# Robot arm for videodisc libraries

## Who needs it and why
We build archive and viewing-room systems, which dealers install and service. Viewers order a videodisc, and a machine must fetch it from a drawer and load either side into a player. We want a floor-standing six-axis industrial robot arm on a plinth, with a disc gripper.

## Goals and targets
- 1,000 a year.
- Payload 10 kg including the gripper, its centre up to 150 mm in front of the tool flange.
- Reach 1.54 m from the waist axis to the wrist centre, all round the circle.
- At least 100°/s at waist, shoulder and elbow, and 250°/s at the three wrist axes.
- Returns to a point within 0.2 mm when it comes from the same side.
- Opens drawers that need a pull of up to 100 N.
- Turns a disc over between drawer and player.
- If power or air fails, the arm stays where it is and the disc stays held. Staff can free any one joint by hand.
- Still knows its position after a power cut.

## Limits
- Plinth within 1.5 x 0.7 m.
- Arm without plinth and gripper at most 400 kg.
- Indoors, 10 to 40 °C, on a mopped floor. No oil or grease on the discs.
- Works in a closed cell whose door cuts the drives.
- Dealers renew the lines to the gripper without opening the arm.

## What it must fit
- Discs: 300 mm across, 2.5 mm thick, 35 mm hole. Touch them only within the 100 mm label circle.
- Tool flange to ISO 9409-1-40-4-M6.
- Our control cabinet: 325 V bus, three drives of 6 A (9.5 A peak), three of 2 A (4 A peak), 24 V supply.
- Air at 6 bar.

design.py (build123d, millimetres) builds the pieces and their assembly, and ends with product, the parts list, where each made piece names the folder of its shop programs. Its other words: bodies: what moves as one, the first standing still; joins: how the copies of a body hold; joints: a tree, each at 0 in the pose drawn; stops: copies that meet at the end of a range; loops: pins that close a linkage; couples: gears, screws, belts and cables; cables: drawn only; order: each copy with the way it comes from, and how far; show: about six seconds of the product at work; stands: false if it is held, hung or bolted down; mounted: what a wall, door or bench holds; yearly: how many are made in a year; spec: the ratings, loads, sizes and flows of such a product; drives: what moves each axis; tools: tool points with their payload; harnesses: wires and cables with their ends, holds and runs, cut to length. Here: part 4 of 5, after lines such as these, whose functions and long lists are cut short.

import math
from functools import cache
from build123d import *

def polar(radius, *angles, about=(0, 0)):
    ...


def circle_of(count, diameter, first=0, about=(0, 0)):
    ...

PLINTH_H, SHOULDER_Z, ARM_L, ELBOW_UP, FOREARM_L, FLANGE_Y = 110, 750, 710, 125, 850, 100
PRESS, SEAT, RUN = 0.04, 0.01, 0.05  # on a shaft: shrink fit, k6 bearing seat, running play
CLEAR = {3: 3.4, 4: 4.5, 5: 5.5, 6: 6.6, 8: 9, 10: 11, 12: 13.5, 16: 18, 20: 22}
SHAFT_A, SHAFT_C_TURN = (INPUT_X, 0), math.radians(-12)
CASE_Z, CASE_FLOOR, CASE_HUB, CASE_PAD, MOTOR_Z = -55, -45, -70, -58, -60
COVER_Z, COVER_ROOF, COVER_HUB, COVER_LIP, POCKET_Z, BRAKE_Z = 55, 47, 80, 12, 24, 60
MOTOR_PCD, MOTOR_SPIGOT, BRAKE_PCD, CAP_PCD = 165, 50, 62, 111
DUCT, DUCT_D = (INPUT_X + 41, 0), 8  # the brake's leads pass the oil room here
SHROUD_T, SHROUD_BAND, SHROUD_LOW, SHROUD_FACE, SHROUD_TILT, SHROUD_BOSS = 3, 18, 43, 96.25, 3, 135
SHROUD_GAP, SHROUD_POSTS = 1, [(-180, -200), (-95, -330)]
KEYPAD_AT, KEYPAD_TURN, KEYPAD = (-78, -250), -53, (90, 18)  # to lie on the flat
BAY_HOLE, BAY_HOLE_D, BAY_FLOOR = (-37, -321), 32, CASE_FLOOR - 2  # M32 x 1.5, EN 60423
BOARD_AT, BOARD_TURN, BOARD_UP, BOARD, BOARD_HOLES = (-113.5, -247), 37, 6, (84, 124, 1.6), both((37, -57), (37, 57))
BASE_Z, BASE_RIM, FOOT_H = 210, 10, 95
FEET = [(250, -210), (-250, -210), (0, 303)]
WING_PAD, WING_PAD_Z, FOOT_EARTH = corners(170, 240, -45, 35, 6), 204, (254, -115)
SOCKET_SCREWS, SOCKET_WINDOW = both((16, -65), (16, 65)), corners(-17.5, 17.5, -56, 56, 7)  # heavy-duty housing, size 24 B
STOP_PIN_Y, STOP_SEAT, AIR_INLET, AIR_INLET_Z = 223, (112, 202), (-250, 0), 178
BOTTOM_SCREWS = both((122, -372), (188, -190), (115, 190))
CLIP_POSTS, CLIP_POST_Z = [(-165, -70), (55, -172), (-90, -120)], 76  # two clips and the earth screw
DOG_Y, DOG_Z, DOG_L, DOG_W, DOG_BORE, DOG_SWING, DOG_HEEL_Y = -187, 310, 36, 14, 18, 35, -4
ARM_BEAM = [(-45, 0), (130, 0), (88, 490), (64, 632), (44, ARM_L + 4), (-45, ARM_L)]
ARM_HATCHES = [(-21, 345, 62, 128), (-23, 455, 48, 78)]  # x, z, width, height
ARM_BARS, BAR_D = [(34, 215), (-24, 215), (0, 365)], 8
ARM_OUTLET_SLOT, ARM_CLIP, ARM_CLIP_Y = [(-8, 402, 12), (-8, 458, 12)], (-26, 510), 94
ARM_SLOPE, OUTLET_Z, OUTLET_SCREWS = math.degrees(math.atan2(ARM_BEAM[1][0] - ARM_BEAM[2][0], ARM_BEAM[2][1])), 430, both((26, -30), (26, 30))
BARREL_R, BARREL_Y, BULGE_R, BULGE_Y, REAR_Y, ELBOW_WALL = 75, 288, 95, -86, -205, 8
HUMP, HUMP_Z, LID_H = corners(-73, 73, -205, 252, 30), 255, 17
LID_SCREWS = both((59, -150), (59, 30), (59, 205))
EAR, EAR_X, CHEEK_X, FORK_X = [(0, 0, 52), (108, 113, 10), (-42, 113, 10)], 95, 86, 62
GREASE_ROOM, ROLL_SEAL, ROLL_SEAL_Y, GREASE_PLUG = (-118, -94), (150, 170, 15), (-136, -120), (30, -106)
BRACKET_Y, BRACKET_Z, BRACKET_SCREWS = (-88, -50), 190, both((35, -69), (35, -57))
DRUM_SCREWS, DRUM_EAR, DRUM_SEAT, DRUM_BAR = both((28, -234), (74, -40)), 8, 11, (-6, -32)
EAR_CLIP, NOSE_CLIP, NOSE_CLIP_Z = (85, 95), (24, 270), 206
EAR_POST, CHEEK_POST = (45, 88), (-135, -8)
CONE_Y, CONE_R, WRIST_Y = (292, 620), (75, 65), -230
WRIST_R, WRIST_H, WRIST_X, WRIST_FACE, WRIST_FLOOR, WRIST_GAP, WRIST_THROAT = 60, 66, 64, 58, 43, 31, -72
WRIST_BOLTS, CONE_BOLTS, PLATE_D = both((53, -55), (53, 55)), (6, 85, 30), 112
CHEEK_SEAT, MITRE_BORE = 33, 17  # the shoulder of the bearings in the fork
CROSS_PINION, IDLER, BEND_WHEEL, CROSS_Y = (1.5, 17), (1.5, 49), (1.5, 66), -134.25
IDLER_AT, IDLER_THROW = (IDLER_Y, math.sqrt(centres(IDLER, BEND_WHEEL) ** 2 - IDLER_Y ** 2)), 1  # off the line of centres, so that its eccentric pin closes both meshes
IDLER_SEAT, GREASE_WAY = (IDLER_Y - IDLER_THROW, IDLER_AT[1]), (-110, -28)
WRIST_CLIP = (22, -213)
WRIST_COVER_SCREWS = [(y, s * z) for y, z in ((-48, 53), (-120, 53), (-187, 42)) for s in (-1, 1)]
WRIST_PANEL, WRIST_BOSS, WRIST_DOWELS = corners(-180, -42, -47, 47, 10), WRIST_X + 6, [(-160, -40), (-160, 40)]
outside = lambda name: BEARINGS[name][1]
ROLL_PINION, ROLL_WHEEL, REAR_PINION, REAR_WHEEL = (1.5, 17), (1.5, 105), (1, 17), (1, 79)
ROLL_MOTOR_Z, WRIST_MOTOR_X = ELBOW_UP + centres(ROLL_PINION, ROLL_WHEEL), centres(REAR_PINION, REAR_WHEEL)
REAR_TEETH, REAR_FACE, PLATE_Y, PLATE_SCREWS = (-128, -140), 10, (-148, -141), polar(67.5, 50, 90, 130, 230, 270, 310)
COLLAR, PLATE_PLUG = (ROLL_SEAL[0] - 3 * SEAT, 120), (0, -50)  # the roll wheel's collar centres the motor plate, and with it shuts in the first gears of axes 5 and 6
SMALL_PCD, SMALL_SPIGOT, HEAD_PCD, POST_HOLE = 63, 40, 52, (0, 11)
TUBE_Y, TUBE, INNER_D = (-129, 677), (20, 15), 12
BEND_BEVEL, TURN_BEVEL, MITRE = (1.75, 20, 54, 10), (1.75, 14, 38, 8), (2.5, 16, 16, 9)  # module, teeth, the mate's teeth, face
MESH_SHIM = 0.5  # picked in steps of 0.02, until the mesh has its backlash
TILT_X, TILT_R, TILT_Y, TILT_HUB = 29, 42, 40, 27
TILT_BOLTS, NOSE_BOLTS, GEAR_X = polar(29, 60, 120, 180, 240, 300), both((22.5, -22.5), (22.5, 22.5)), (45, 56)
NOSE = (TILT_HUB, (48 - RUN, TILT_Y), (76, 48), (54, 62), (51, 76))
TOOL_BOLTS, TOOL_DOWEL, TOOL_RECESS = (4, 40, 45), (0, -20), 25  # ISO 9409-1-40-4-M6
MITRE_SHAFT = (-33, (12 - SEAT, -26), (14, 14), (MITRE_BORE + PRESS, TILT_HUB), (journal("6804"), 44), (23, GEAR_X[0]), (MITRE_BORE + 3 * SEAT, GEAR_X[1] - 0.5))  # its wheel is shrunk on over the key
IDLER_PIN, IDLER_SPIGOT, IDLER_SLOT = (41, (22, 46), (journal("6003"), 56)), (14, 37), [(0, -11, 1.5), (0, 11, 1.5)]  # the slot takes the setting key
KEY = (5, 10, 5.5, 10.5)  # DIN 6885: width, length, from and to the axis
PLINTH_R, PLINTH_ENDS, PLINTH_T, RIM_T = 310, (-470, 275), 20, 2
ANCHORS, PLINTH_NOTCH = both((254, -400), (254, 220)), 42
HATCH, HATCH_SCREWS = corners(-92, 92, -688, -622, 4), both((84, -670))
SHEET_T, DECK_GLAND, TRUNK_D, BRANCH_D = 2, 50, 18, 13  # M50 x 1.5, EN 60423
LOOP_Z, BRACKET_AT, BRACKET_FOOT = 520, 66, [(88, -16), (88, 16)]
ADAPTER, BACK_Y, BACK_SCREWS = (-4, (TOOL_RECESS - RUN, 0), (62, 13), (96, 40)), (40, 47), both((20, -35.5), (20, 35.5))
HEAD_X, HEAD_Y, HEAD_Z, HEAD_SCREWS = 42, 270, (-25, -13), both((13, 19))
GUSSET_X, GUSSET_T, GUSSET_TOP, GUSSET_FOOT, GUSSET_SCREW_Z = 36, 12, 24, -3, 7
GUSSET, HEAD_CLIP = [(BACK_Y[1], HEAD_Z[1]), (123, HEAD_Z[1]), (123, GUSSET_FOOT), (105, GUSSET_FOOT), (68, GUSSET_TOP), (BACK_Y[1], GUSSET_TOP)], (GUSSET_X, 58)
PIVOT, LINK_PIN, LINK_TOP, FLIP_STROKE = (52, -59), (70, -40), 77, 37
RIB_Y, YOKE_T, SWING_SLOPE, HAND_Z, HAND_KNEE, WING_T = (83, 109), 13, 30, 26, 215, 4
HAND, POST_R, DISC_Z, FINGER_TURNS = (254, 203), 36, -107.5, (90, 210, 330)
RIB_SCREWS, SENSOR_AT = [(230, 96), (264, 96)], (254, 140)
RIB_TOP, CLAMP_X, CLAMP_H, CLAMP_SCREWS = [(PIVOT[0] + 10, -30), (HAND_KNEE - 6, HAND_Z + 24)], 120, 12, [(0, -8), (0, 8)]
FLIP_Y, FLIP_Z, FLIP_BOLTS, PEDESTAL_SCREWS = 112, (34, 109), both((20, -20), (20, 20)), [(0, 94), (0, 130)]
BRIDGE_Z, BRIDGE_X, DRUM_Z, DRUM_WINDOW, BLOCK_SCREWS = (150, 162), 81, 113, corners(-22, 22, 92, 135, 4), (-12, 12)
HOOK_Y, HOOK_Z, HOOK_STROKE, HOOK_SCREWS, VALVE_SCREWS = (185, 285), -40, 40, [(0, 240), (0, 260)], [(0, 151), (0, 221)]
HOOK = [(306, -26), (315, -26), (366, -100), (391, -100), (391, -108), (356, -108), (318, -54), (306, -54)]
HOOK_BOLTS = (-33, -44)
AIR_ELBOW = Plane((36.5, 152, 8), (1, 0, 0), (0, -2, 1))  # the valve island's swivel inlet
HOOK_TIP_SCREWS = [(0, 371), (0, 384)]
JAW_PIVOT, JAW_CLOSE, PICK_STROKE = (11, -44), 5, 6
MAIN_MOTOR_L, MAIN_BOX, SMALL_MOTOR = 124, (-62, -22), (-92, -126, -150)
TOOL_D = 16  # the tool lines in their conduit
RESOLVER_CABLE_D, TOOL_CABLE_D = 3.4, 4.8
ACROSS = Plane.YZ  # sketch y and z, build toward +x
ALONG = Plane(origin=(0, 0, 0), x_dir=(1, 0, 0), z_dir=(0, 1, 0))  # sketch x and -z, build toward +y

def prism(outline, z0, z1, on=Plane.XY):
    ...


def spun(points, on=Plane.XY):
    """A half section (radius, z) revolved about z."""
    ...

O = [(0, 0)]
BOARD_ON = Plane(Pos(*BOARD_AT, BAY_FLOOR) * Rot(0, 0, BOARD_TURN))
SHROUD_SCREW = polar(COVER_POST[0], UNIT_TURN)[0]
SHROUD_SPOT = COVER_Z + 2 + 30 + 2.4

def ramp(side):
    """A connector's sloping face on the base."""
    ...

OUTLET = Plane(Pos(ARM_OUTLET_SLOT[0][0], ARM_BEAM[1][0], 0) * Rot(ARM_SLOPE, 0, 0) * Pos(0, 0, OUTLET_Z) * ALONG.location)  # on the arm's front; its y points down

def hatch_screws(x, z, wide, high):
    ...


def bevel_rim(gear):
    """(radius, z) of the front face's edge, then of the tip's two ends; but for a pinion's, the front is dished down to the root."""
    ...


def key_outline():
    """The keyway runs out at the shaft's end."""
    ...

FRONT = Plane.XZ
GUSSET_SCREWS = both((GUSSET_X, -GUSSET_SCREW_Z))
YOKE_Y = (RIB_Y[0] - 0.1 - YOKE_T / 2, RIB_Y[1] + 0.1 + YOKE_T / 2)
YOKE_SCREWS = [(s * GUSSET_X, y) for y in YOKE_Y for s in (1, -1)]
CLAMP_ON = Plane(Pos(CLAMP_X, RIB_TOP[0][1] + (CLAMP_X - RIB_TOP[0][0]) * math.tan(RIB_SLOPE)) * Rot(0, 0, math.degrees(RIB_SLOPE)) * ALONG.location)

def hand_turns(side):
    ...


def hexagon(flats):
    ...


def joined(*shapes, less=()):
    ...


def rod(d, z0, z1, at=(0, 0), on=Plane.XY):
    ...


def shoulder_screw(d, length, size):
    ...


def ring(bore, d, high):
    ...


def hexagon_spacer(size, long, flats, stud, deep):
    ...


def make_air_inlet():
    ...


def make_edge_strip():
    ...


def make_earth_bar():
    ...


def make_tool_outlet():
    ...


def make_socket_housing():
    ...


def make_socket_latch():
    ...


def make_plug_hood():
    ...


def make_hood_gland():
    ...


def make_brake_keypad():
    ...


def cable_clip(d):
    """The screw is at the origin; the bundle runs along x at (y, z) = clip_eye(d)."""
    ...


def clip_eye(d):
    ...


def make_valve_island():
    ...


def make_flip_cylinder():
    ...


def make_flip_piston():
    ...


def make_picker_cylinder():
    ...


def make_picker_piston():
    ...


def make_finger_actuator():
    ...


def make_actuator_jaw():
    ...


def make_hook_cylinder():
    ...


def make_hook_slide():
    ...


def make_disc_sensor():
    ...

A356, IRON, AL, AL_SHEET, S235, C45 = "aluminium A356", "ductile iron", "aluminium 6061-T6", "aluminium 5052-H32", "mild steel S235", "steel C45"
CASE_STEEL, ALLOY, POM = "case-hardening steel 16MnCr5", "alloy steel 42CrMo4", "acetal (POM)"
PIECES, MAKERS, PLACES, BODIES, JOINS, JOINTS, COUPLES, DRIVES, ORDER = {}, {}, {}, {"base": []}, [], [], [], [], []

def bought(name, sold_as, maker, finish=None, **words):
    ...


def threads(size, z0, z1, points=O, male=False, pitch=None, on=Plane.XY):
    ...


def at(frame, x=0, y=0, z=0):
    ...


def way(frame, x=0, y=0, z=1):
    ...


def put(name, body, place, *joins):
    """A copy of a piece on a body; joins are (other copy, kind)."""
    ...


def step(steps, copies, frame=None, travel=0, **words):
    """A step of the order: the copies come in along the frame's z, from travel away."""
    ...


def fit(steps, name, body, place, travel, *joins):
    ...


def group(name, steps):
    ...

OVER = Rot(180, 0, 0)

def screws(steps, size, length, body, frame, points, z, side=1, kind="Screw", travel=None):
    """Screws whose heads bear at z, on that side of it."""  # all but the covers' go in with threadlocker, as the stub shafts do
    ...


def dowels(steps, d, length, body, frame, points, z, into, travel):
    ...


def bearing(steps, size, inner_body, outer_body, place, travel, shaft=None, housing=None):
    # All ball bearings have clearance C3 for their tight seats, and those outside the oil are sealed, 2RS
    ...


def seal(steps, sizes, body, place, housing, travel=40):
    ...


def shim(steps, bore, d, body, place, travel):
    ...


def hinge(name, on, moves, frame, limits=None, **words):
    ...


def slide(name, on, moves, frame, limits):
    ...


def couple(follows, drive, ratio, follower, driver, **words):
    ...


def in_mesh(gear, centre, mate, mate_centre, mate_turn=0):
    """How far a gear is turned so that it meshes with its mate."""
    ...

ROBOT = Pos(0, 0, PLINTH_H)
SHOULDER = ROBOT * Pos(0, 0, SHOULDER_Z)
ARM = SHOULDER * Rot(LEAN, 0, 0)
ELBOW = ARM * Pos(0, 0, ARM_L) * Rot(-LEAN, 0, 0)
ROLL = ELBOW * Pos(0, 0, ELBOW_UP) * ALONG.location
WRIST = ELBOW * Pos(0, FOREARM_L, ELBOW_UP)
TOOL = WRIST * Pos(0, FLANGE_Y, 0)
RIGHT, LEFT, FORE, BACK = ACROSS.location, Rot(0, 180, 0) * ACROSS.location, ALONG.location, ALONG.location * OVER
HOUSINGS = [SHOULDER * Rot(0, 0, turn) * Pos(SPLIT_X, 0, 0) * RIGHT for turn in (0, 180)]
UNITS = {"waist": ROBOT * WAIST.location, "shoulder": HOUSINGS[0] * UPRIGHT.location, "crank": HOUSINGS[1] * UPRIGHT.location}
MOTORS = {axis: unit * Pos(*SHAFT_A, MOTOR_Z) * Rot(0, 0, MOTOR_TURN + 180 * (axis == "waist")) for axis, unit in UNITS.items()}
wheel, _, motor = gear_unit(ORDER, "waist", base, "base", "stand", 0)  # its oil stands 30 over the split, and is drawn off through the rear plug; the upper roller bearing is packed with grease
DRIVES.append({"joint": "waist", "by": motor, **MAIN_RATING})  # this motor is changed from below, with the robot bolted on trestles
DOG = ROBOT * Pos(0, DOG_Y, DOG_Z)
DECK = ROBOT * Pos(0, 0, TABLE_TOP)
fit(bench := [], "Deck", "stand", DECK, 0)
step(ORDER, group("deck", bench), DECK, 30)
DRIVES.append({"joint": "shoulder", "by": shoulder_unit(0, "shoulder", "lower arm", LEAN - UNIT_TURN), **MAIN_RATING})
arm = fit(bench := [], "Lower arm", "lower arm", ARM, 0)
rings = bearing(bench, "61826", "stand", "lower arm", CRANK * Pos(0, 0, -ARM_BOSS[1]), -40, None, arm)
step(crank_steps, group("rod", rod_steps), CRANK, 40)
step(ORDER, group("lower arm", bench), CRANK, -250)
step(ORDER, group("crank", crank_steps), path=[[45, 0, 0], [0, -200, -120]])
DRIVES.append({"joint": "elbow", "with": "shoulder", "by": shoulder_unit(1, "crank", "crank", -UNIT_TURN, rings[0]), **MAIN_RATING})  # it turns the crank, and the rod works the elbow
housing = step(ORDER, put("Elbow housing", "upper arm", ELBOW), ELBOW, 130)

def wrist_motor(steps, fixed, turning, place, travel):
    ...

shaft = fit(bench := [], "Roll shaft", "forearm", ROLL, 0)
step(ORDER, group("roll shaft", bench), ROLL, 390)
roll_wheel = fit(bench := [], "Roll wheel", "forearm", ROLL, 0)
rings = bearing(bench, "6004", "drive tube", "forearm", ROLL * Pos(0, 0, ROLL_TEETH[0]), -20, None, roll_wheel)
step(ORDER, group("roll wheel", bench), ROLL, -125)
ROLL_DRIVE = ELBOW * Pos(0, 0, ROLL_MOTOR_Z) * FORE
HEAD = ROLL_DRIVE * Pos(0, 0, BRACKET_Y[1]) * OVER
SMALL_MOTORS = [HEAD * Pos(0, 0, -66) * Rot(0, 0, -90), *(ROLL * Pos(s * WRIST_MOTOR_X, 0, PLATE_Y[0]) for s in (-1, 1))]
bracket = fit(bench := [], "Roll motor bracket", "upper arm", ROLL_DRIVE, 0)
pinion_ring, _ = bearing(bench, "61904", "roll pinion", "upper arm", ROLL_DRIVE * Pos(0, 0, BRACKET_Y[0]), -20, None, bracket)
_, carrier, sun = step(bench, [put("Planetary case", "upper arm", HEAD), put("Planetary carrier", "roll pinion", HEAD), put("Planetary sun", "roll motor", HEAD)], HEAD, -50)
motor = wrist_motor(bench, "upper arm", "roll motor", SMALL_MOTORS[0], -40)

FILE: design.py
screws(bench, 4, 12, "upper arm", SMALL_MOTORS[0], circle_of(4, SMALL_PCD, 45), -6, -1)
pinion = fit(bench, "Roll pinion", "roll pinion", ROLL_DRIVE * Rot(0, 0, in_mesh(ROLL_PINION, (0, -1), ROLL_WHEEL, (0, 0))), -45, (carrier, "press"), (pinion_ring, "press"))
fit(ORDER, "Bracket shim", "upper arm", ELBOW * Pos(0, 0, BRACKET_Z), 80)
step(ORDER, group("roll drive", bench), path=[[0, 29, 0], [0, 0, 80]])  # bracket, motor plate, motors and wrist covers shut their grease rooms on a film of sealant, which isn't drawn
fit(ORDER, "Grease plug", "upper arm", ELBOW * Pos(*GREASE_PLUG, HUMP_Z), 15)
screws(ORDER, 6, 65, "upper arm", ELBOW, BRACKET_SCREWS, ROLL_MOTOR_Z + 25, travel=80)
hinge("roll pinion", "upper arm", "roll pinion", HEAD)
couple("roll pinion", "roll", ROLL_WHEEL[1] / ROLL_PINION[1], pinion, roll_wheel)
couple("roll motor", "roll pinion", 10, sun, carrier, unit=True)
DRIVES.append({"joint": "roll", "by": motor, "rated": 60, "peak": 120, "speed": 280, "brake": True})  # 1.27 N m through 62:1

# The drives of axes 5 and 6 through the forearm
fit(ORDER, "Forearm", "forearm", ROLL * Pos(0, 0, CONE_Y[0]), 20)
screws(ORDER, 6, 25, "forearm", ROLL, circle_of(*CONE_BOLTS), CONE_Y[0] + 22, travel=340)
APEX = WRIST * Pos(0, CROSS_Y, 0)
drive_tube = fit(bench := [], "Drive tube", "drive tube", ROLL, 0, (rings[0], "press"))
bought("Bronze bush", "sintered bronze bush ISO 2795, 12 x 16 x 12", lambda: ring(INNER_D, 16 + 3 * SEAT, 12), "bronze", material="sintered bronze")
for y, travel in ((TUBE_Y[0], -20), (TUBE_Y[1] - 12, 20)):
    fit(bench, "Bronze bush", "drive tube", ROLL * Pos(0, 0, y), travel, (drive_tube, "press"))
plate = fit(bench, "Bearing plate", "forearm", ROLL, 70)
bearing(bench, "6004", "drive tube", "forearm", ROLL * Pos(0, 0, CONE_Y[1] - 4), 65, drive_tube, plate)
fit(bench, "Pinion spacer", "drive tube", ROLL, 60)
bevel_pinions = [fit(bench, "Bend bevel pinion", "drive tube", APEX * BACK, -35, (drive_tube, "press"))]
drive_shaft = fit(bench, "Drive shaft", "drive shaft", ROLL, 830)
bevel_pinions.append(fit(bench, "Turn bevel pinion", "drive shaft", APEX * BACK, -20, (drive_shaft, "press")))
step(ORDER, group("drive shafts", bench), ROLL, 780)
rear_wheels = [fit(ORDER, "Bend rear wheel", "drive tube", ROLL, -100, (drive_tube, "press")), fit(ORDER, "Turn rear wheel", "drive shaft", ROLL, -90, (drive_shaft, "press"))]
motor_plate = fit(ORDER, "Motor plate", "forearm", ROLL, -70)
screws(ORDER, 5, 16, "forearm", ROLL, PLATE_SCREWS, PLATE_Y[0], -1, travel=110)
fit(ORDER, "Grease plug", "forearm", ROLL * Pos(*PLATE_PLUG, PLATE_Y[0] - 1) * OVER, 80)
TIE_POSTS = [dowels(ORDER, 6, 80, "forearm", ROLL, [POST_HOLE], PLATE_Y[1] - 80, motor_plate, -70)[0], dowels(ORDER, 6, 55, "upper arm", ELBOW * FORE, [DRUM_BAR], REAR_Y - 45, housing, -20)[0],
             dowels(ORDER, 6, 55, "upper arm", ELBOW * RIGHT, [EAR_POST], -93, housing, -60)[0], dowels(ORDER, 6, 55, "upper arm", ELBOW * RIGHT, [CHEEK_POST], -78, housing, -70)[0]]

# The wrist, built on the bench
hinge("bend", "forearm", "hand", WRIST * RIGHT, (-120, 120))
hinge("flange", "hand", "tool", WRIST * FORE * Pos(0, 0, 50), (-200, 200))
hinge("mitre shaft", "hand", "mitre shaft", WRIST * RIGHT * Pos(0, 0, 35))
hinge("turn wheel", "forearm", "turn wheel", WRIST * RIGHT * Pos(0, 0, 50))
fork = fit(wrist := [], "Wrist fork", "forearm", WRIST, 0)
fit(bench := [], "Tilt body", "hand", WRIST * RIGHT, 0)
fit(bench, "Grease plug", "hand", WRIST * BACK * Pos(0, 0, TILT_R - 4), 15)
step(wrist, group("tilt body", bench), WRIST * FORE, 110)
side_wheels = [fit(bench := [], "Bend wheel", "hand", WRIST * LEFT, 0)]
bearing(bench, "61814", "hand", "forearm", WRIST * LEFT * Pos(0, 0, CHEEK_SEAT), -20, side_wheels[0], fork)  # pressed on here; the warmed fork takes the outer rings without force
bearing(bench, "6901", "mitre shaft", "hand", WRIST * LEFT * Pos(0, 0, TILT_HUB), -15, None, side_wheels[0])
step(wrist, group("bend wheel", bench), WRIST * LEFT, 40)
screws(wrist, 5, 30, "hand", WRIST * LEFT, TILT_BOLTS, 47, travel=45)
trunnion = fit(bench := [], "Trunnion", "hand", WRIST * RIGHT, 0)
bearing(bench, "61814", "hand", "forearm", WRIST * RIGHT * Pos(0, 0, CHEEK_SEAT), -20, trunnion, fork)
rings = bearing(bench, "6804", "mitre shaft", "hand", WRIST * RIGHT * Pos(0, 0, 37), 15, None, trunnion)
mitre_shaft = fit(bench, "Mitre shaft", "mitre shaft", WRIST * RIGHT, 35, (rings[0], "press"))  # a sleeve backs the inner ring through the empty second seat, as in the nose
bearing(bench, "6804", "mitre shaft", "hand", WRIST * RIGHT * Pos(0, 0, TILT_HUB), -70, mitre_shaft, trunnion)
shim(bench, MITRE_BORE, 24, "mitre shaft", WRIST * RIGHT * Pos(0, 0, TILT_HUB - MESH_SHIM), -70)
mitres = [fit(bench, "Mitre gear", "mitre shaft", WRIST * RIGHT * Rot(0, 0, 180 / MITRE[1]), -70, (mitre_shaft, "press"))]
bought("Parallel key", "parallel key DIN 6885 AB 5 x 5 x 10", lambda: joined(prism(key_outline(), *KEY[2:], ACROSS), less=[rod(30, MITRE_SHAFT[-1][1], 70)]), "steel", material=C45)
step(bench, put("Parallel key", "mitre shaft", WRIST * RIGHT), WRIST * FORE, 40)
step(wrist, group("trunnion", bench), WRIST * RIGHT, 100)
screws(wrist, 5, 20, "hand", WRIST * RIGHT, TILT_BOLTS, 38, travel=45)
side_wheels.append(fit(wrist, "Turn wheel", "turn wheel", WRIST * RIGHT, 20))
fit(wrist, bought("Wide washer", "washer 5.3 x 20 x 1.5", lambda: ring(5.3, 20, 1.5), "zinc steel", material=S235), "mitre shaft", WRIST * RIGHT * Pos(0, 0, GEAR_X[1]), 10)
screws(wrist, 5, 10, "mitre shaft", WRIST * RIGHT, O, GEAR_X[1] + 1.5, kind="Button screw")
nose = fit(bench := [], "Wrist nose", "hand", WRIST * FORE, 0)
rings = bearing(bench, "6004", "tool", "hand", WRIST * FORE * Pos(0, 0, 56), 30, None, nose)
seal(bench, (26, outside("6004"), 7), "hand", WRIST * FORE * Pos(0, 0, 68.5), nose)
flange = fit(bench, "Tool flange", "tool", WRIST * FORE, 70, (rings[0], "press"))
bearing(bench, "6004", "tool", "hand", WRIST * FORE * Pos(0, 0, TILT_HUB), -30, flange, nose)
shim(bench, MITRE_BORE, 24, "tool", WRIST * FORE * Pos(0, 0, TILT_HUB - MESH_SHIM), -20)
mitres.append(fit(bench, "Mitre gear", "tool", WRIST * FORE, -20, (flange, "press")))
MITRE_FRONT = WRIST * FORE * Pos(0, 0, bevel_rim(MITRE)[0][1]) * OVER
fit(bench, "Wide washer", "tool", MITRE_FRONT, 10)
screws(bench, 5, 10, "tool", MITRE_FRONT, O, 1.5, kind="Button screw")
step(wrist, group("nose", bench), WRIST * FORE, 55)
screws(wrist, 4, 16, "hand", WRIST * FORE, NOSE_BOLTS, NOSE[2][1], travel=75)
couple("mitre shaft", "flange", -1, *mitres)
for k, (name, side, sizes, shaft_body, follows, sign) in enumerate((("bend", LEFT, BEND_BEVEL, "drive tube", "bend", -1), ("turn", RIGHT, TURN_BEVEL, "drive shaft", "turn wheel", 1))):
    idle, cross, turning, cheek = f"{name} idler", f"{name} cross shaft", f"{name} motor", WRIST * side
    idler_at = cheek * Pos(*IDLER_AT) * Rot(0, 0, idler_turn := in_mesh(IDLER, IDLER_AT, BEND_WHEEL, (0, 0)))
    cross_at = cheek * Pos(CROSS_Y, 0) * Rot(0, 0, in_mesh(CROSS_PINION, (CROSS_Y, 0), IDLER, IDLER_AT, idler_turn))
    bevel = step(wrist, put(f"{name.capitalize()} bevel wheel", cross, APEX * side * Rot(0, 0, 180 / sizes[2])), path=[[-7 * sign, 0, 0], [0, -150, 0]])
    shim(wrist, 15, 20, cross, cross_at * Pos(0, 0, CHEEK_SEAT - MESH_SHIM), 35)
    cross_shaft = fit(bench := [], "Cross shaft", cross, cross_at, 0, (bevel, "press"))
    bearing(bench, "6002", cross, "forearm", cross_at * Pos(0, 0, CHEEK_SEAT), -35, cross_shaft, fork)
    step(wrist, group(cross, bench), cheek, 55)  # the fork is warm and the shaft frozen, so that fork and bevel wheel take it without force
    idler = fit(bench := [], "Idler", idle, idler_at, 0)
    rings = bearing(bench, "6003", "forearm", idle, idler_at * Pos(0, 0, IDLER_PIN[1][1]), 15, None, idler)
    fit(bench, "Idler pin", "forearm", cheek * Pos(*IDLER_AT), -20, (rings[0], "press"))
    step(wrist, group(idle, bench), cheek, 25)
    screws(wrist, 6, 20, "forearm", cheek, [IDLER_SEAT], IDLER_PIN[-1][1] - 9, travel=35)
    dowels(wrist, 4, 10, "forearm", cheek, WRIST_DOWELS, WRIST_FACE - 6, fork, 15)
    bearing(wrist, "6901", cross, "forearm", cross_at * Pos(0, 0, WRIST_FACE), 15, cross_shaft)
    fit(wrist, "Wrist cover", "forearm", cheek, 15)
    screws(wrist, 4, 12, "forearm", cheek, WRIST_COVER_SCREWS, WRIST_X - 2.5, kind="Button screw")
    fit(wrist, "Grease plug", "forearm", cheek * Pos(0, 0, WRIST_BOSS - 1), 15)
    hinge(idle, "forearm", idle, idler_at * Pos(0, 0, 50))
    hinge(cross, "forearm", cross, cross_at * Pos(0, 0, 50))
    hinge(shaft_body, "forearm", shaft_body, ROLL * Pos(0, 0, 250))
    motor = wrist_motor(bench := [], "forearm", turning, SMALL_MOTORS[k + 1], 0)
    pinion = fit(bench, "Rear pinion", turning, SMALL_MOTORS[k + 1] * Pos(0, 0, REAR_TEETH[k] - PLATE_Y[0]) * Rot(0, 0, in_mesh(REAR_PINION, (sign, 0), REAR_WHEEL, (0, 0))), 30, (motor[1], "press"))
    step(ORDER, group(turning, bench), ROLL, -135)
    screws(ORDER, 4, 12, "forearm", SMALL_MOTORS[k + 1], circle_of(4, SMALL_PCD, 45), -6, -1, travel=160)
    couple(idle, follows, -sign * BEND_WHEEL[1] / IDLER[1], idler, side_wheels[k])
    couple(cross, idle, -IDLER[1] / CROSS_PINION[1], cross_shaft, idler)
    couple(shaft_body, cross, sizes[2] / sizes[1], bevel_pinions[k], bevel)
    couple(turning, shaft_body, -REAR_WHEEL[1] / REAR_PINION[1], pinion, rear_wheels[k])
    rating = {"joint": "flange", "with": "bend", "rated": 15, "peak": 22} if k else {"joint": "bend", "rated": 50, "peak": 75}  # 1.27 N m through 49:1; the drives limit it to what the bevel teeth bear
    DRIVES.append({**rating, "by": motor, "speed": 300, "brake": True})
step(ORDER, group("wrist", wrist), WRIST * FORE, 80)
for p in WRIST_BOLTS:
    screws(ORDER, 6, 25, "forearm", ROLL, [p], CONE_Y[1] - 12, -1)

# The gripper
dowels(ORDER, 6, 14, "tool", TOOL * FORE, [TOOL_DOWEL], -6, flange, 20)
fit(ORDER, "Gripper adapter", "tool", TOOL * FORE, 20)
screws(ORDER, 6, 16, "tool", TOOL * FORE, circle_of(*TOOL_BOLTS), 9, travel=55)
fit(bench := [], "Head plate", "tool", TOOL, 0)
fit(bench, "Back plate", "tool", TOOL * FORE, -15)
step(bench, [put("Gusset", "tool", TOOL * Pos(s * GUSSET_X, 0, 0) * RIGHT) for s in (1, -1)], TOOL, 70)
screws(bench, 5, 20, "tool", TOOL * FORE, HEAD_SCREWS + GUSSET_SCREWS, BACK_Y[0], -1)
step(ORDER, group("gripper frame", bench), TOOL * FORE, 20)
screws(ORDER, 5, 16, "tool", TOOL * FORE, BACK_SCREWS, BACK_Y[1], travel=240)
fit(ORDER, "Pedestal", "tool", TOOL, 70)
screws(ORDER, 5, 20, "tool", TOOL, PEDESTAL_SCREWS, HEAD_Z[0], -1)
yokes = step(ORDER, [put("Pivot yoke", "tool", TOOL * Pos(0, y, 0) * FRONT.location) for y in YOKE_Y], TOOL, -30)
screws(ORDER, 5, 30, "tool", TOOL, YOKE_SCREWS, GUSSET_FOOT, travel=70)
FLIP, PICKER, CHUCK, PUSHER = ("double-acting air cylinder 40 x 37, 6 bar", "non-rotating spring-return air cylinder 20 x 6, 6 bar", "three-jaw angular air gripper cylinder, spring opened, 6 bar", "twin-rod air cylinder 16 x 40, 6 bar")
bought("Flip cylinder", FLIP, make_flip_cylinder, "aluminium", material=AL)
bought("Flip piston", FLIP, make_flip_piston, "steel", material=C45, threads=threads(8, BRIDGE_Z[0], BRIDGE_Z[0] - 14))
bought("Picker cylinder", PICKER, make_picker_cylinder, "aluminium", material=AL, threads=threads(4, 0, 12, circle_of(4, 28, 45)))
bought("Picker piston", PICKER, make_picker_piston, "steel", material=C45, threads=threads(5, -16, -24, male=True))
bought("Finger actuator", CHUCK, make_finger_actuator, "aluminium", material=AL, threads=threads(5, HAND_Z - 16, 0))
bought("Actuator jaw", CHUCK, make_actuator_jaw, "steel", material=C45, threads=threads(3, 13, 8, [(0, -56), (0, -63)], on=ACROSS))
bought("Hook cylinder", PUSHER, make_hook_cylinder, "aluminium", material=AL, threads=threads(5, HEAD_Z[0], HEAD_Z[0] - 12, HOOK_SCREWS))
bought("Hook slide", PUSHER, make_hook_slide, "steel", material=C45, threads=threads(4, HOOK[0][0], HOOK[0][0] - 10, [(0, -z) for z in HOOK_BOLTS], on=ALONG))
bought("Valve island", "valve island, six 24 V 0.5 W solenoid valves and two sensor inputs", make_valve_island, "#c9c9c2 plastic", grams=330)
bought("Disc sensor", "optical sensor M12, 24 V, with two nuts", make_disc_sensor, "nickel", grams=45, threads=threads(12, 0, -40, male=True, pitch=1))
bought("Sensor nut", "ISO4035 M12x1", lambda: joined(prism(hexagon(18), 0, 6), less=[rod(12, 0, 6)]))
bought("Soft tip", "FOOT 10x3", lambda: joined(spun([(0, 0), (0, -3), (4.2, -3), (5, 0)])))
bought("Shoulder screw 6x6", "shoulder screw ISO 7379, 6 x 6, M5", lambda: shoulder_screw(6, 6, 5), "blackened steel", material=ALLOY, threads=threads(5, 0, -7, male=True))
FLIP_AT, LOOPS, BANDS = TOOL * Pos(0, FLIP_Y, 0), [], []
DRIVES.append({"joint": "flip", "by": step(ORDER, [put("Flip cylinder", "tool", FLIP_AT), put("Flip piston", "bridge", FLIP_AT)], TOOL, 20), "rated": 630, "peak": 750, "speed": 80})
screws(ORDER, 5, 80, "tool", FLIP_AT, FLIP_BOLTS, FLIP_Z[1] - 6, travel=130)
slide("flip", "tool", "bridge", FLIP_AT * Pos(0, 0, FLIP_Z[1] - 12), (-FLIP_STROKE, 0))
fit(ORDER, "Bridge", "bridge", FLIP_AT, 15)
screws(ORDER, 8, 16, "bridge", FLIP_AT, O, BRIDGE_Z[0] + 6, travel=25)
for s, name in ((1, "right"), (-1, "left")):
    swing, link, picker, hand = f"{name} swing", f"{name} link", f"{name} picker", TOOL * Pos(s * HAND[0], HAND[1], 0)
    fit(bench := [], f"{name.capitalize()} wing", swing, TOOL, 0)
    rib = TOOL * Pos(0, sum(RIB_Y) / 2, 0) * Rot(0, 0, 90 - 90 * s) * FRONT.location
    step(bench, put("Swing arm", swing, rib), TOOL, 100)
    fit(bench, "Band clamp", swing, clamp := rib * CLAMP_ON.location, 15)
    screws(bench, 4, 16, swing, clamp, CLAMP_SCREWS, CLAMP_H - 4)
    screws(bench, 5, 16, swing, TOOL, [(s * x, y) for x, y in RIB_SCREWS], HAND_Z - WING_T, -1)
    sensor = TOOL * Pos(s * SENSOR_AT[0], SENSOR_AT[1], HAND_Z)
    fit(bench, "Disc sensor", swing, sensor, 85)
    fit(bench, "Sensor nut", swing, sensor * Pos(0, 0, -WING_T) * OVER, 60)
    mount = hand * Pos(0, 0, HAND_Z)
    DRIVES.append({"joint": picker, "by": step(bench, [put("Picker cylinder", swing, mount), put("Picker piston", picker, mount)], TOOL, 50), "rated": 150, "peak": 170, "speed": 60})
    screws(bench, 4, 12, swing, hand, circle_of(2, 28, s * 45), HAND_Z - WING_T, -1)
    hinge(swing, "tool", swing, TOOL * Pos(s * PIVOT[0], sum(RIB_Y) / 2, PIVOT[1]) * FORE)
    slide(picker, swing, picker, mount * Pos(0, 0, 30), (-PICK_STROKE, 0))
    jaws = [(f"{name} finger {k + 1}", hand * Rot(0, 0, a)) for k, a in enumerate(hand_turns(s))]
    chuck, *levers = step(bench, [put("Finger actuator", picker, jaws[0][1]), *(put("Actuator jaw", *jaw) for jaw in jaws)], TOOL, -50)
    for (finger, place), lever in zip(jaws, levers):
        step(bench, put("Finger", finger, place * FRONT.location), TOOL, -25)
        screws(bench, 3, 8, finger, place * RIGHT, [(0, -56), (0, -63)], 17)
        hinge(finger, picker, finger, place * FRONT.location * Pos(*JAW_PIVOT), (-JAW_CLOSE, 0))
        DRIVES.append({"joint": finger, "by": [chuck, lever], "rated": 0.4, "peak": 0.5, "speed": 100})
    posts = polar(POST_R, *hand_turns(s))
    tips = zip(posts, step(bench, [put("Abutment post", swing, hand * Pos(*p)) for p in posts], TOOL, -140))
    screws(bench, 5, 16, swing, hand, posts, HAND_Z)
    step(bench, [put("Soft tip", swing, hand * Pos(*p, DISC_Z + 3), (post, "glue")) for p, post in tips], TOOL, -15)
    step(ORDER, group(swing, bench), TOOL * RIGHT, s * 45)
    dowels(ORDER, 6, 50, "tool", TOOL * FORE, [(s * PIVOT[0], -PIVOT[1])], sum(RIB_Y) / 2 - 25, yokes[0], 60)
    frame = fit(bench := [], "Spring block", "bridge", FLIP_AT * Pos(s * LINK_PIN[0], 0, 0) * RIGHT, 0)
    drum = FLIP_AT * Pos(s * LINK_PIN[0], 0, DRUM_Z) * FORE
    step(bench, put("Spring drum", "bridge", drum), TOOL * RIGHT, 30)
    dowels(bench, 6, 65, "bridge", drum, O, -32.5, frame, 70)
    step(ORDER, group(f"{name} spring block", bench), TOOL * RIGHT, s * 35)
    screws(ORDER, 5, 20, "bridge", FLIP_AT, [(s * LINK_PIN[0], y) for y in BLOCK_SCREWS], BRIDGE_Z[0] + 7, travel=30)
    fit(ORDER, "Gripper link", link, TOOL * Pos(s * LINK_PIN[0], RIB_Y[1] + 6 - 2 * RUN, 0) * FRONT.location, -15)
    low, high = (TOOL * Pos(s * LINK_PIN[0], RIB_Y[1], z) * FORE for z in (LINK_PIN[1], LINK_TOP))
    step(ORDER, [put("Shoulder screw 6x6", swing, low), put("Shoulder screw 6x6", "bridge", high)], low, 50)
    hinge(link, "bridge", link, high * Pos(0, 0, 3))
    LOOPS.append({"between": [link, swing], "at": at(low, z=3), "axis": way(low)})
    BANDS += [{"d": 1.5, "finish": "stainless steel", "through": [["bridge", at(TOOL, s * (LINK_PIN[0] + 17), y, DRUM_Z + 3), way(TOOL, s * 0.3, 0, -1)], [swing, at(clamp, 0, s * (96 - y) / 3, CLAMP_H), way(TOOL, s * 0.3, 0, -1)]]} for y in (95, 105)]  # the spring bands
DRIVES.append({"joint": "hook", "by": step(ORDER, [put("Hook cylinder", "tool", TOOL), put("Hook slide", "hook", TOOL)], TOOL, -95), "rated": 180, "peak": 240, "speed": 150})
screws(ORDER, 5, 20, "tool", TOOL, HOOK_SCREWS, HEAD_Z[1])
slide("hook", "tool", "hook", TOOL * Pos(0, HOOK_Y[1] - 20, HOOK_Z) * FORE, (0, HOOK_STROKE))
step(ORDER, put("Drawer hook", "hook", TOOL * RIGHT), TOOL * FORE, 15)
screws(ORDER, 4, 16, "hook", TOOL * FORE, [(0, -z) for z in HOOK_BOLTS], HOOK[0][0] + 7, travel=30)
fit(ORDER, "Hook tip", "hook", TOOL * Pos(0, 0, -110), -10)
screws(ORDER, 3, 8, "hook", TOOL, HOOK_TIP_SCREWS, -110, -1, "Button screw")
fit(ORDER, "Valve island", "tool", TOOL * Pos(0, 0, HEAD_Z[1]), 180)
screws(ORDER, 5, 25, "tool", TOOL, VALVE_SCREWS, HEAD_Z[1] + 14)

# Sockets, board and clips; then the harness is laid, and the covers go on
CONNECTOR = "heavy-duty connector set 24 B, 46 pins and a leading earth contact, 16 A 500 V: panel housing with latches, and hood with side gland"
bought("Base socket", CONNECTOR, make_socket_housing, "#6f7270 paint", material=AL, grams=360)
bought("Socket latch", CONNECTOR, make_socket_latch, "black plastic", material="PA6", grams=30)
bought("Plug hood", CONNECTOR, make_plug_hood, "#6f7270 paint", material=AL, grams=410)
bought("Hood gland", CONNECTOR, make_hood_gland, "nickel", material="brass C360", grams=70)
RAMPS, sockets, latches, hoods = [ROBOT * ramp(side).location for side in (-1, 1)], [], [], []
for place in RAMPS:
    sockets.append(put("Base socket", "base", place))
    latches.append([put("Socket latch", "base", place * Rot(0, 0, turn)) for turn in (0, 180)])
    step(ORDER, [sockets[-1], *latches[-1]], place, 120)
    screws(ORDER, 4, 10, "base", place, SOCKET_SCREWS, 4, travel=45)
fit(ORDER, bought("Air inlet", "bulkhead air coupling M12 x 1.5", make_air_inlet, "brass", material="brass C360", threads=threads(12, 0, -14, male=True, pitch=1.5)), "base", ROBOT * Pos(*AIR_INLET, AIR_INLET_Z), 35)
for size, long, flats, stud, deep in ((3, BOARD_UP, 5.5, 6, 4.5), (5, 30, 8, 8, 12), (5, 40, 8, 8, 12)):
    bought(f"Spacer {long}", f"hexagon spacer M{size} x {long}, male and female", lambda sizes=(size, long, flats, stud, deep): hexagon_spacer(*sizes), "zinc steel", material=S235,
           threads=threads(size, 0, -stud, male=True) + threads(size, long, long - deep))
BAY = HOUSINGS[1] * BOARD_ON.location  # board, cell and plugs lie under the left side cover
step(ORDER, [put(f"Spacer {BOARD_UP}", "stand", BAY * Pos(*p)) for p in BOARD_HOLES], BAY, 60)
fit(ORDER, "Measurement board", "stand", BAY * Pos(0, 0, BOARD_UP), 70)
screws(ORDER, 3, 5, "stand", BAY, BOARD_HOLES, BOARD_UP + BOARD[2], travel=70)
EARTH = ROBOT * Pos(*CLIP_POSTS[2], CLIP_POST_Z) * OVER
fit(ORDER, bought("Earth lock washer", "serrated lock washer DIN 6798 A 6.4", lambda: ring(6.4, 11, 0.7), "zinc steel", material="spring steel"), "base", EARTH, 10)
fit(ORDER, bought("Earth bar", "brass earth terminal bar, seven ways to 2.5 mm2", make_earth_bar, "brass", material="brass C360"), "base", EARTH * Pos(0, 0, 0.7), 15)
screws(ORDER, 6, 12, "base", EARTH, O, 2.7)
BOND = ROBOT * Pos(*FOOT_EARTH, FOOT_H)
fit(ORDER, bought("Bond lock washer", "serrated lock washer DIN 6798 A 8.4", lambda: ring(8.4, 15, 0.8), "zinc steel", material="spring steel"), "base", BOND, 10)
bond_screw, = screws(ORDER, 8, 16, "base", BOND, O, 1.6)  # the ring lug lies under its head
CLIPS = {}
fit(ORDER, bought("Clip spacer", "spacer sleeve 6.6 x 14 x 5", lambda: ring(CLEAR[6], 14, 5), "zinc steel", material=S235), "upper arm", ELBOW * RIGHT * Pos(*EAR_CLIP, -EAR_X - 3), -15)

for label, d, body, frame, spot, along, up in (
        ("trunk", TRUNK_D, "base", ROBOT, (*CLIP_POSTS[0], CLIP_POST_Z), (0, 1, 0), (0, 0, -1)),
        ("signal clip", 9, "base", ROBOT, (*CLIP_POSTS[1], CLIP_POST_Z), (-1, 0, 0), (0, 0, -1)),
        ("arm", TOOL_D, "lower arm", ARM, (ARM_CLIP[0], ARM_CLIP_Y, ARM_CLIP[1]), (0, 0, 1), (0, 1, 0)),
        ("ear", TOOL_D, "upper arm", ELBOW, (-EAR_X - 3, *EAR_CLIP), (0, -0.7, -0.7), (-1, 0, 0)),
        ("nose", TOOL_D, "upper arm", ELBOW, (*NOSE_CLIP, NOSE_CLIP_Z), (3, 1, 0), (0, 0, 1)),
        ("wrist", TOOL_D, "forearm", WRIST, (*WRIST_CLIP, WRIST_H), (0, 1, 0), (0, 0, 1)),
        ("head", TOOL_D, "tool", TOOL, (*HEAD_CLIP, GUSSET_TOP), (1, -5, 0), (0, 0, 1))):
    place = frame * Plane(spot, along, up).location
    clip = fit(ORDER, bought(f"Cable clip {d}", f"rubber-lined cable clamp DIN 3016, {d} mm", lambda d=d: cable_clip(d), "zinc steel", material=S235), body, place, 12)
    WIRED_AFTER, = screws(ORDER, 6, 16 if label == "ear" else 10, body, place, O, 2)
    CLIPS[label] = {"by": clip, "at": at(place, 0, *clip_eye(d)), "along": way(place, 1, 0, 0)}

TOOL_OUTLET = ARM * OUTLET.location
fit(ORDER, bought("Tool outlet", "angled panel outlet with a 12-pin M12 socket and a 6 mm air union, IP65", make_tool_outlet, "black plastic", material="PA6", grams=90), "lower arm", TOOL_OUTLET, 20)
*_, DRESSED_AFTER = screws(ORDER, 4, 12, "lower arm", TOOL_OUTLET, OUTLET_SCREWS, 3, kind="Button screw", travel=40)
CAP = UNITS["waist"] * Pos(*SHAFT_A, BRAKE_Z)
fit(ORDER, "Brake cap", "base", CAP, 100)
screws(ORDER, 4, 12, "base", CAP, circle_of(3, CAP_PCD, 60), 6, travel=100)
dog = fit(ORDER, "Stop dog", "stop dog", DOG * Pos(0, 0, 2 * RUN), 25)
fit(ORDER, bought("Dog sleeve", "hardened spacer sleeve 12.2 x 18 x 14", lambda: ring(12.2, DOG_BORE - 2 * RUN, DOG_W), "steel", material=C45), "stand", DOG, 20)
fit(ORDER, bought("Washer M12", "ISO7089 M12", lambda: ring(13, 24, 2.5)), "stand", DOG * Pos(0, 0, DOG_W), 10)
screws(ORDER, 12, 30, "stand", DOG, O, DOG_W + 2.5)
for place, name in zip(HOUSINGS, ("Right side cover", "Left side cover")):
    step(ORDER, [put("Spacer 30", "stand", place * Pos(*SHROUD_SCREW, COVER_Z + 2)), *(put("Spacer 40", "stand", place * Pos(*p)) for p in SHROUD_POSTS)], place, 60)
    shroud = fit(bench := [], name, "stand", place, 0)
    fit(bench, bought("Edge strip", "rubber edge sealing profile, L 18 x 4.5, cut to length", make_edge_strip, "black rubber", material="rubber EPDM"), "stand", place, -25, (shroud, "glue"))
    step(ORDER, group(name.lower(), bench), place, 110)
    screws(ORDER, 5, 10, "stand", place, SHROUD_POSTS, SHROUD_LOW, kind="Button screw")
    screws(ORDER, 5, 10, "stand", place, [SHROUD_SCREW], SHROUD_SPOT, kind="Button screw")
KEYS = HOUSINGS[1] * Pos(*KEYPAD_AT, SHROUD_LOW) * Rot(0, 0, KEYPAD_TURN)
fit(ORDER, bought("Brake keypad", "sealed snap-in six-button switch strip with diodes, 24 V 5 A", make_brake_keypad, "black plastic", material="PA6", grams=35), "stand", KEYS, 25, (shroud, "snap"))
for name, hatch in zip(("Lower hatch", "Upper hatch"), ARM_HATCHES):
    place = ARM * FRONT.location * Pos(*hatch[:2], -ARM_BEAM[0][0])
    fit(ORDER, name, "lower arm", place, 40)
    screws(ORDER, 5, 10, "lower arm", place, hatch_screws(0, 0, *hatch[2:]), SHEET_T, kind="Button screw", travel=45)
fit(ORDER, "Elbow lid", "upper arm", ELBOW * Pos(0, 0, HUMP_Z), 20)
screws(ORDER, 5, 12, "upper arm", ELBOW, LID_SCREWS, HUMP_Z + 4, travel=30)
fit(ORDER, "Motor drum", "upper arm", ELBOW * FORE * Pos(0, 0, REAR_Y), -120)
screws(ORDER, 5, 16, "upper arm", ELBOW * FORE, DRUM_SCREWS, REAR_Y - DRUM_EAR, -1, travel=215)
fit(ORDER, "Bottom plate", "base", ROBOT * Pos(0, 0, BASE_RIM + 4 - SHEET_T), -20)
screws(ORDER, 5, 12, "base", ROBOT, BOTTOM_SCREWS, BASE_RIM + 4 - SHEET_T, -1, travel=30)

# The plinth
plinth = fit(bench := [], "Plinth plate", "base", Pos(0, 0, PLINTH_H - PLINTH_T), 0)
step(bench, [put("Plinth leg", "base", Pos(*p), (plinth, "weld")) for p in ANCHORS + FEET], ROBOT, -20)
step(bench, [put("Plinth rim", "base", Pos(0, y) * Rot(0, 0, 180 * (y < 0)), (plinth, "weld")) for y in PLINTH_ENDS], ROBOT, -100)
step(ORDER, group("plinth", bench), ROBOT, -30)  # on site the plinth is anchored first, and the robot is lowered on to it by its shoulder housings
bought("Floor socket", "grouted floor anchor socket M16, the part above the floor", lambda: ring(16, 28, PLINTH_H - PLINTH_T), "zinc steel", material=S235, threads=threads(16, PLINTH_H - PLINTH_T, 0))
anchors = [fit(ORDER, "Floor socket", "base", Pos(*p), -100) for p in ANCHORS]
for size, long, bore, d, points, z in ((20, 120, 21, 37, FEET, FOOT_H - 2), (16, 50, 17, 30, ANCHORS, 0)):
    washer = bought(f"Washer M{size}", f"ISO7089 M{size}", lambda bore=bore, d=d: ring(bore, d, 3))
    for p in points:
        fit(ORDER, washer, "base", ROBOT * Pos(*p, z), 110)
        screws(ORDER, size, long, "base", ROBOT, [p], z + 3, kind="Screw" if z else "Bolt")
for place, pair in zip(RAMPS, latches):
    hoods.append(put("Plug hood", "base", place, *((latch, "snap") for latch in pair)))
    step(ORDER, [hoods[-1], put("Hood gland", "base", place * Pos(0, 0, 66) * FRONT.location)], place, 40)
fit(ORDER, "Plinth hatch", "base", ROBOT, 15)
screws(ORDER, 5, 10, "base", ROBOT, HATCH_SCREWS, SHEET_T, kind="Button screw")


# ---------------------------------------------------------------- wiring
# The cabinet is left out. Its rails, through the left (power) and the right (signal) connector:
#   325 V bus, six drive modules: motors 1 to 3 at 6 A (9.5 A peak) on 1 mm2, motors 4 to 6 at 2 A (4 A peak) on AWG22; its stop chain cuts the bus and RELEASE
#   24 V, fused at 5 A, for the brakes (3 x 0.75 A, 3 x 0.5 A, on AWG22): RELEASE frees all six through the keypad's diodes, each of its buttons frees one
#   24 V, 0.1 A through its own fuse for the measurement board, which excites and reads the six resolvers 8000 times a second and answers on LINK
#   24 V, 0.2 A for the gripper: six valve outputs and two sensor inputs; air at 6 bar
# Each motor's earth wire has its own way on the earth bar, which is screwed to the base and wired to the leading contact of the power connector
# The resolver cables' drain wires end on the board, whose mounting screws earth them; the floor cables' screens are clamped in the hoods' glands
PHASES = [("U", "black"), ("V", "brown"), ("W", "grey")]
RESOLVER = [("EXC_P", "red"), ("EXC_N", "black"), ("SIN{}_P", "yellow"), ("SIN{}_N", "blue"), ("COS{}_P", "white"), ("COS{}_N", "green"), ("SCREEN", "grey")]
LINK = [("+24V", "red"), ("GND", "black"), ("LINK_A", "white"), ("LINK_B", "blue"), ("SCREEN", "grey")]
TOOL_NETS = ["TOOL_24V", "TOOL_0V", *(f"VALVE{k}" for k in range(1, 7)), "DISC1", "DISC2"]
CORE_COLOURS = ["white", "brown", "green", "yellow", "grey", "pink", "blue", "red", "black", "violet"]  # DIN 47100
EARTH_PIN, BRAKE_PINS = 47, {41: "BRAKE_24V", 42: "BRAKE_0V", 43: "RELEASE"}
POWER_PINS = {**dict(enumerate((f"{line}{k}" for k in range(1, 7) for line, _ in PHASES), 1)), **BRAKE_PINS, EARTH_PIN: "PE"}
SIGNAL_PINS = dict(enumerate([net for net, _ in LINK] + TOOL_NETS, 1))
HOSE = {"kind": "black PU hose 4x2.5", "d": 4}
ANGLED = {"m1": {"exit": [-0.92, 0.39, 0]}}  # the waist motor's power plug hangs close over the bottom plate


def end(on, by, frame, spot, out, row=None, **words):
    return {"on": on, "by": by, "at": at(frame, *spot), "out": way(frame, *out), **({"row": way(frame, *row)} if row else {}), **words}


def hold(frame, spot, along, **words):
    return {**words, "at": at(frame, *spot), "along": way(frame, *Vector(along).normalized())}


def led(frame, *points):
    return [at(frame, *p) for p in points]


def run(cover, *via):
    return {"via": list(via), "cover": cover}


def tool_cores(skipped=0):
    return [[net, str(skipped + n + 1), str(n + 1), CORE_COLOURS[n], 0.2] for n, net in enumerate(TOOL_NETS)]


def axis_wires(k):
    size, amps, brake = ("1 mm2", 6, 0.75) if k < 4 else ("AWG22", 2, 0.5)
    return [*([f"{line}{k}", f"power.{3 * k - 2 + n}", f"m{k}.{n + 1}", f"{size} flex 600 V {colour}", amps] for n, (line, colour) in enumerate(PHASES)),
            ["PE", f"earth.{k + 1}", f"m{k}.4", f"{size} flex 600 V green-yellow"],
            [f"BRAKE{k}", f"keypad.{2 * k + 2}", f"m{k}.5", "AWG22 flex red", brake], [f"RETURN{k}", f"keypad.{2 * k + 3}", f"m{k}.6", "AWG22 flex blue", brake]]


HARNESSES = [{
    "name": "Manipulator", "after": WIRED_AFTER,
    "ends": {
        **{name: end("Base-1", "heavy-duty 47", place, (0, 25, -14), (0, 0, -1), (0, 1, 0), drawn=socket, keyed="coding pins") for name, place, socket in zip(("power", "signal"), RAMPS, sockets)},
        "link": {"board": "Measurement board-1", "ref": "J1"},
        **{f"r{k}": {"board": "Measurement board-1", "ref": f"J{k + 1}", "keyed": "numbered sleeve"} for k in range(1, 7)},
        **{f"{name}{k}": end(f"Main motor stator-{k}", plug, motor, (x, 88, MAIN_BOX[0]), (0, 0, -1), keyed="numbered sleeve", **ANGLED.get(f"{name}{k}", {}))
           for k, motor in enumerate(MOTORS.values(), 1) for name, plug, x in (("m", "M17 6", -11), ("s", "M12 8", 14))},
        **{f"{name}{k + 3}": end(f"Wrist resolver-{k}", plug, motor, (x, -38, SMALL_MOTOR[1]), (0, 0, 1), (1, 0, 0), keyed="numbered sleeve")
           for k, motor in enumerate(SMALL_MOTORS, 1) for name, plug, x in (("m", "Micro-Fit 2x3", -10), ("s", "Micro-Fit 2x4", 9))},
        "keypad": end("Brake keypad-1", "Micro-Fit 2x8", KEYS, (26, 0, -14), (0, 0, -1), (1, 0, 0)),
        "earth": end("Earth bar-1", "ferrule", EARTH, (30, 6, 5), (0, 1, 0), (1, 0, 0), pitch=6),
        "air in": end("Air inlet-1", "fitting", ROBOT, (*AIR_INLET, AIR_INLET_Z - 22), (0, 0, -1)),
        "air out": end("Tool outlet-1", "fitting", TOOL_OUTLET, (0, 22, 0), (0, 0, -1)),
        "tool": end("Tool outlet-1", "Micro-Fit 2x5", TOOL_OUTLET, (0, -5, 0), (0, 0, -1), (0, 1, 0)),
    },
    "holds": {
        **{name: CLIPS[name] for name in ("trunk", "signal clip")},
        "foot": hold(ROBOT, (-146, -135, 62), (0, 1, 0)),
        "deck": hold(DECK, (0, 0, SHEET_T + 7), (0, 0, 1), by="Deck gland-1"),
        **{f"fork {k}": hold(ROBOT, (s * 38, -s * 125, 484), (0, -s, 0)) for s, k in ((-1, 2), (1, 3))},
        "bay": hold(HOUSINGS[1], (*BAY_HOLE, CASE_Z - 7), (0, 0, 1), by="Bay gland-1"),
        "stand": hold(ROBOT, (BRACKET_AT - 8, 0, LOOP_Z), (0, 0, 1), tie="Cable bracket-1"),
        "lower bar": hold(ARM, (38, ARM_BARS[0][0] - 13, ARM_BARS[0][1]), (-2, 0, 5), tie="Tie bar-1"),
        "upper bar": hold(ARM, (0, ARM_BARS[2][0] + 11, ARM_BARS[2][1]), (-2, 0, 5), tie="Tie bar-3"),
        "ear post": hold(ELBOW, (-46, EAR_POST[0] - 7, EAR_POST[1]), (-2, 0, 3), tie=TIE_POSTS[2]),
        "cheek post": hold(ELBOW, (-32, CHEEK_POST[0] + 4.5, CHEEK_POST[1] + 7.5), (-2, -5, 3), tie=TIE_POSTS[3]),
        "drum bar": hold(ELBOW, (DRUM_BAR[0] - 8.5, -228, 2 - DRUM_BAR[1]), (0, -1, 0), tie=TIE_POSTS[1]),
        "axis post": hold(ROLL, (0, POST_HOLE[1] - 8, -200), (0, 0, 1), tie=TIE_POSTS[0]),
    },
    "runs": [
        run("tape", "power", 190, *led(ROBOT, (-165, -235, 62), (-145, -190, 55)), "foot", 66, "trunk"),
        ["trunk", 550, *led(ROBOT, (-125, -12, 55), (-55, 0, 50), (0, 0, 115)), "deck"],  # loose, so that it can twist
        ["signal", 235, *led(ROBOT, (165, -235, 62), (125, -172, 52)), "signal clip"],
        run("tape", "signal clip", 245, *led(ROBOT, (-40, -175, 55), (-110, -180, 55)), "foot"),
        run("tape", "m1", 145, *led(ROBOT, (-138, -205, 52)), "foot"),
        ["s1", 155, *led(ROBOT, (-92, -240, 34), (-125, -190, 45)), "foot"],
        ["earth", 170, *led(ROBOT, (-75, -178, 70), (-128, -182, 68)), "foot"],
        ["air in", 325, *led(ROBOT, (-240, -10, 90), (-195, -60, 45), (-195, -130, 45), (-165, -165, 50)), "foot"],
        *(run("conduit 10", "deck", 185, *led(ROBOT, (s * 8, -s * 15, 450)), f"fork {k}") for s, k in ((-1, 2), (1, 3))),
        *(run("tape", f"fork {k}", 110, f"m{k}") for k in (2, 3)), *([f"fork {k}", 118, f"s{k}"] for k in (2, 3)),
        run("braid", "deck", 195, *led(ROBOT, (-8, 8, 450), (-40, 26, 462), (-80, 37, 436)), "bay"),
        ["bay", 135, *led(BAY, (24, -92, 28), (27, -66, 36)), "keypad"],
        ["bay", 160, *led(BAY, (18, -106, 45), (6, -82, 72)), "link"],
        *(["bay", long, *led(BAY, (12, -102, 40), (-12 if k < 3 else 8, -70, 68), (-29 if k < 3 else 18, 24 * (k % 3) - 45, 62)), f"r{k + 1}"] for k, long in enumerate((200, 220, 245, 190, 215, 240))),
        run("braid", "deck", 150, "stand", 452, *led(SHOULDER, (54, 0, 0)), "lower bar", 160, "upper bar"),
        run("braid", "upper bar", 475, *led(ARM, (-15, 15, 640)), *led(ELBOW, (-16, 15, 25), (-30, 35, 66)), "ear post"),
        run("tape", "ear post", 210, *(to_roll_motor := led(ELBOW, (-58, 40, 125), (-52, 50, 180), (-42, 75, 212))), "m4"),
        ["ear post", 210, *to_roll_motor, "s4"],
        run("braid", "upper bar", 495, *led(ARM, (-12, 10, 620)), *led(ELBOW, (-16, -30, -25), (-18, -95, -18)), "cheek post", 120, *led(ELBOW, (-36, -175, 24), (-26, -203, 36)), "drum bar"),
        ["drum bar", 400, *led(ELBOW, (-14, -340, 36), (-7, -384, 80), (0, -340, 122)), "axis post"],
        *(["axis post", 180, *led(ELBOW, (s * 6, -170, 142), (s * 22, -178, 170), (s * 45, -215, 165)), f"{name}{k}"] for s, k in ((-1, 5), (1, 6)) for name in "ms"),
        ["lower bar", 255, *led(ARM, (15, 35, 330), (-5, 40, 395)), "air out"],
        ["lower bar", 275, *led(ARM, (20, 30, 340), (-2, 35, 420)), "tool"],
    ],
    "wires": [*(wire for k in range(1, 7) for wire in axis_wires(k)), ["PE", f"power.{EARTH_PIN}", "earth.1", "2.5 mm2 green-yellow"],
              *([net, f"power.{pin}", f"keypad.{n + 1}", f"AWG20 flex {colour}", 3.75] for n, ((pin, net), colour) in enumerate(zip(BRAKE_PINS.items(), ("red", "blue", "orange"))))],
    "cables": [
        *({"kind": "7x0.08 twisted pairs screened robot cable", "d": RESOLVER_CABLE_D, "from": f"r{k}", "to": f"s{k}",
           "cores": [[net.format(k), str(n + 1), str(n + 1), colour, 0.03] for n, (net, colour) in enumerate(RESOLVER)]} for k in range(1, 7)),
        {"kind": "5x0.14 twisted pairs screened robot cable", "d": 4, "from": "signal", "to": "link", "cores": [[net, str(n + 1), str(n + 1), colour, 0.1] for n, (net, colour) in enumerate(LINK)]},
        {"kind": "10x0.14 robot cable", "d": TOOL_CABLE_D, "from": "signal", "to": "tool", "cores": tool_cores(len(LINK))},
        {"kind": "black PU hose 6x4", "d": 6, "from": "air in", "to": "air out"}],
}, {
    "name": "Tool lines", "after": DRESSED_AFTER,  # they wear first, and are renewed from outside
    "ends": {"outlet": end("Tool outlet-1", "M12 12", TOOL_OUTLET, (-8, 12, 13), (0, -1, 0)), "union": end("Tool outlet-1", "fitting", TOOL_OUTLET, (10, 12, 13), (0, -1, 0)),
             "island": end("Valve island-1", "M12 12", TOOL, (30, 170, -4), (1, 0, 0), exit=way(TOOL * AIR_ELBOW.location)),
             "port": end("Valve island-1", "fitting", TOOL * Pos(0, 0, HEAD_Z[1]) * AIR_ELBOW.location, (0, 0, 12), (0, 0, 1))},
    "holds": {name: CLIPS[name] for name in ("arm", "ear", "nose", "wrist", "head")},
    "runs": [["outlet", 55, "arm"], ["union", 100, "arm"],
             run("conduit 12", "arm", 420, *led(ELBOW, (-30, 150, -55), (-100, 85, -15), (-125, 30, 45)),
                 "ear", 325, *led(ELBOW, (-92, 160, 185), (-78, 240, 210), (-35, 270, 215)), "nose", 610, *led(ELBOW, (75, 330, 215), (10, 395, 215), (-110, 450, 175), (-75, 545, 185)),
                 "wrist", 690, *led(WRIST, (-20, -120, 130), (-70, -40, 200), (20, 20, 180), (105, 90, 65)), "head"),
             ["head", 93, "port"], ["head", 115, "island"]],
    "cables": [{"kind": "10x0.14 robot cable", "d": TOOL_CABLE_D, "from": "outlet", "to": "island", "cores": tool_cores()}, {"kind": "black PU hose 6x4", "d": 6, "from": "union", "to": "port"}],
}, {
    "name": "Bonding lead", "after": hoods[-1],
    "ends": {"foot": end(bond_screw, "ring M8", BOND, (0, 0, 0.8), (0.6, 0.8, 0), (0, 0, 1)), "cabinet": {"by": "open", "at": at(ROBOT, 0, -560, -70), "out": [0, 0, 1]}},
    "runs": [run("sleeve", "foot", 850, *led(ROBOT, (300, -60, 100), (320, -90, 20), (296, -280, 3), (200, -420, 3), (25, -500, 8)), "cabinet")],
    "wires": [["PE", "foot.1", "cabinet.1", "6 mm2 flex green-yellow"]],
}]

for k, (axis, unit) in enumerate(UNITS.items(), 1):  # each brake's own leads go through its gear unit to the motor's terminal box
    s, motor = -1 if axis == "waist" else 1, MOTORS[axis]
    HARNESSES.append({
        "name": f"Brake leads {k}", "after": f"Brake magnet-{k}",
        "ends": {"coil": end(f"Brake magnet-{k}", "lead", unit, (*DUCT, BRAKE_Z + 24), (0, 0, -1), (0, 1, 0), pitch=2),
                 "box": end(f"Main motor stator-{k}", "M8 3", motor, (s * 24, 88, -32), (s, 0, 0), fitted_in_place=True)},
        "runs": [run("sleeve", "coil", 280 if s > 0 else 340, *led(unit, (*DUCT, MOTOR_Z + 8), (DUCT[0] + 8, 0, MOTOR_Z + 2), (DUCT[0] + 38, 0, MOTOR_Z + 2)), *led(motor, (s * 84, 42, -12), (s * 80, 78, -30)), "box")],
        "wires": [[f"BRAKE{k}", "coil.1", "box.1", "AWG22 flex red", 0.75], [f"RETURN{k}", "coil.2", "box.2", "AWG22 flex blue", 0.75]]})

for s, name, kind, d, pins, place, socket, hood in zip((-1, 1), ("Power", "Signal"), ("25x1.5 screened cable", "16x0.75 twisted pairs screened cable"), (22, 18), (POWER_PINS, SIGNAL_PINS), RAMPS, sockets, hoods):
    amps = [0.2] * len(pins) if s > 0 else [6] * 9 + [2] * 9 + [3.75] * 3 + [0]
    HARNESSES.append({
        "name": f"{name} floor cable", "after": hood,
        "ends": {"hood": end(socket, "heavy-duty 47", place, (0, -84, 66), (0, -1, 0), drawn=hood, keyed="coding pins"), "cabinet": {"by": "open", "at": at(ROBOT, s * 40, -585, -70), "out": [0, 0, 1]}},
        "runs": [["hood", 315, *led(ROBOT, (s * 110, -500, 75), (s * 52, -572, 0)), "cabinet"]],
        "cables": [{"kind": f"black {kind}", "d": d, "from": "hood", "to": "cabinet", "cores": [[net, str(pin), str(pin), "green-yellow" if net == "PE" else "black", load] for (pin, net), load in zip(pins.items(), amps)]}]})

VALVE_TOP = HEAD_Z[1] + 36
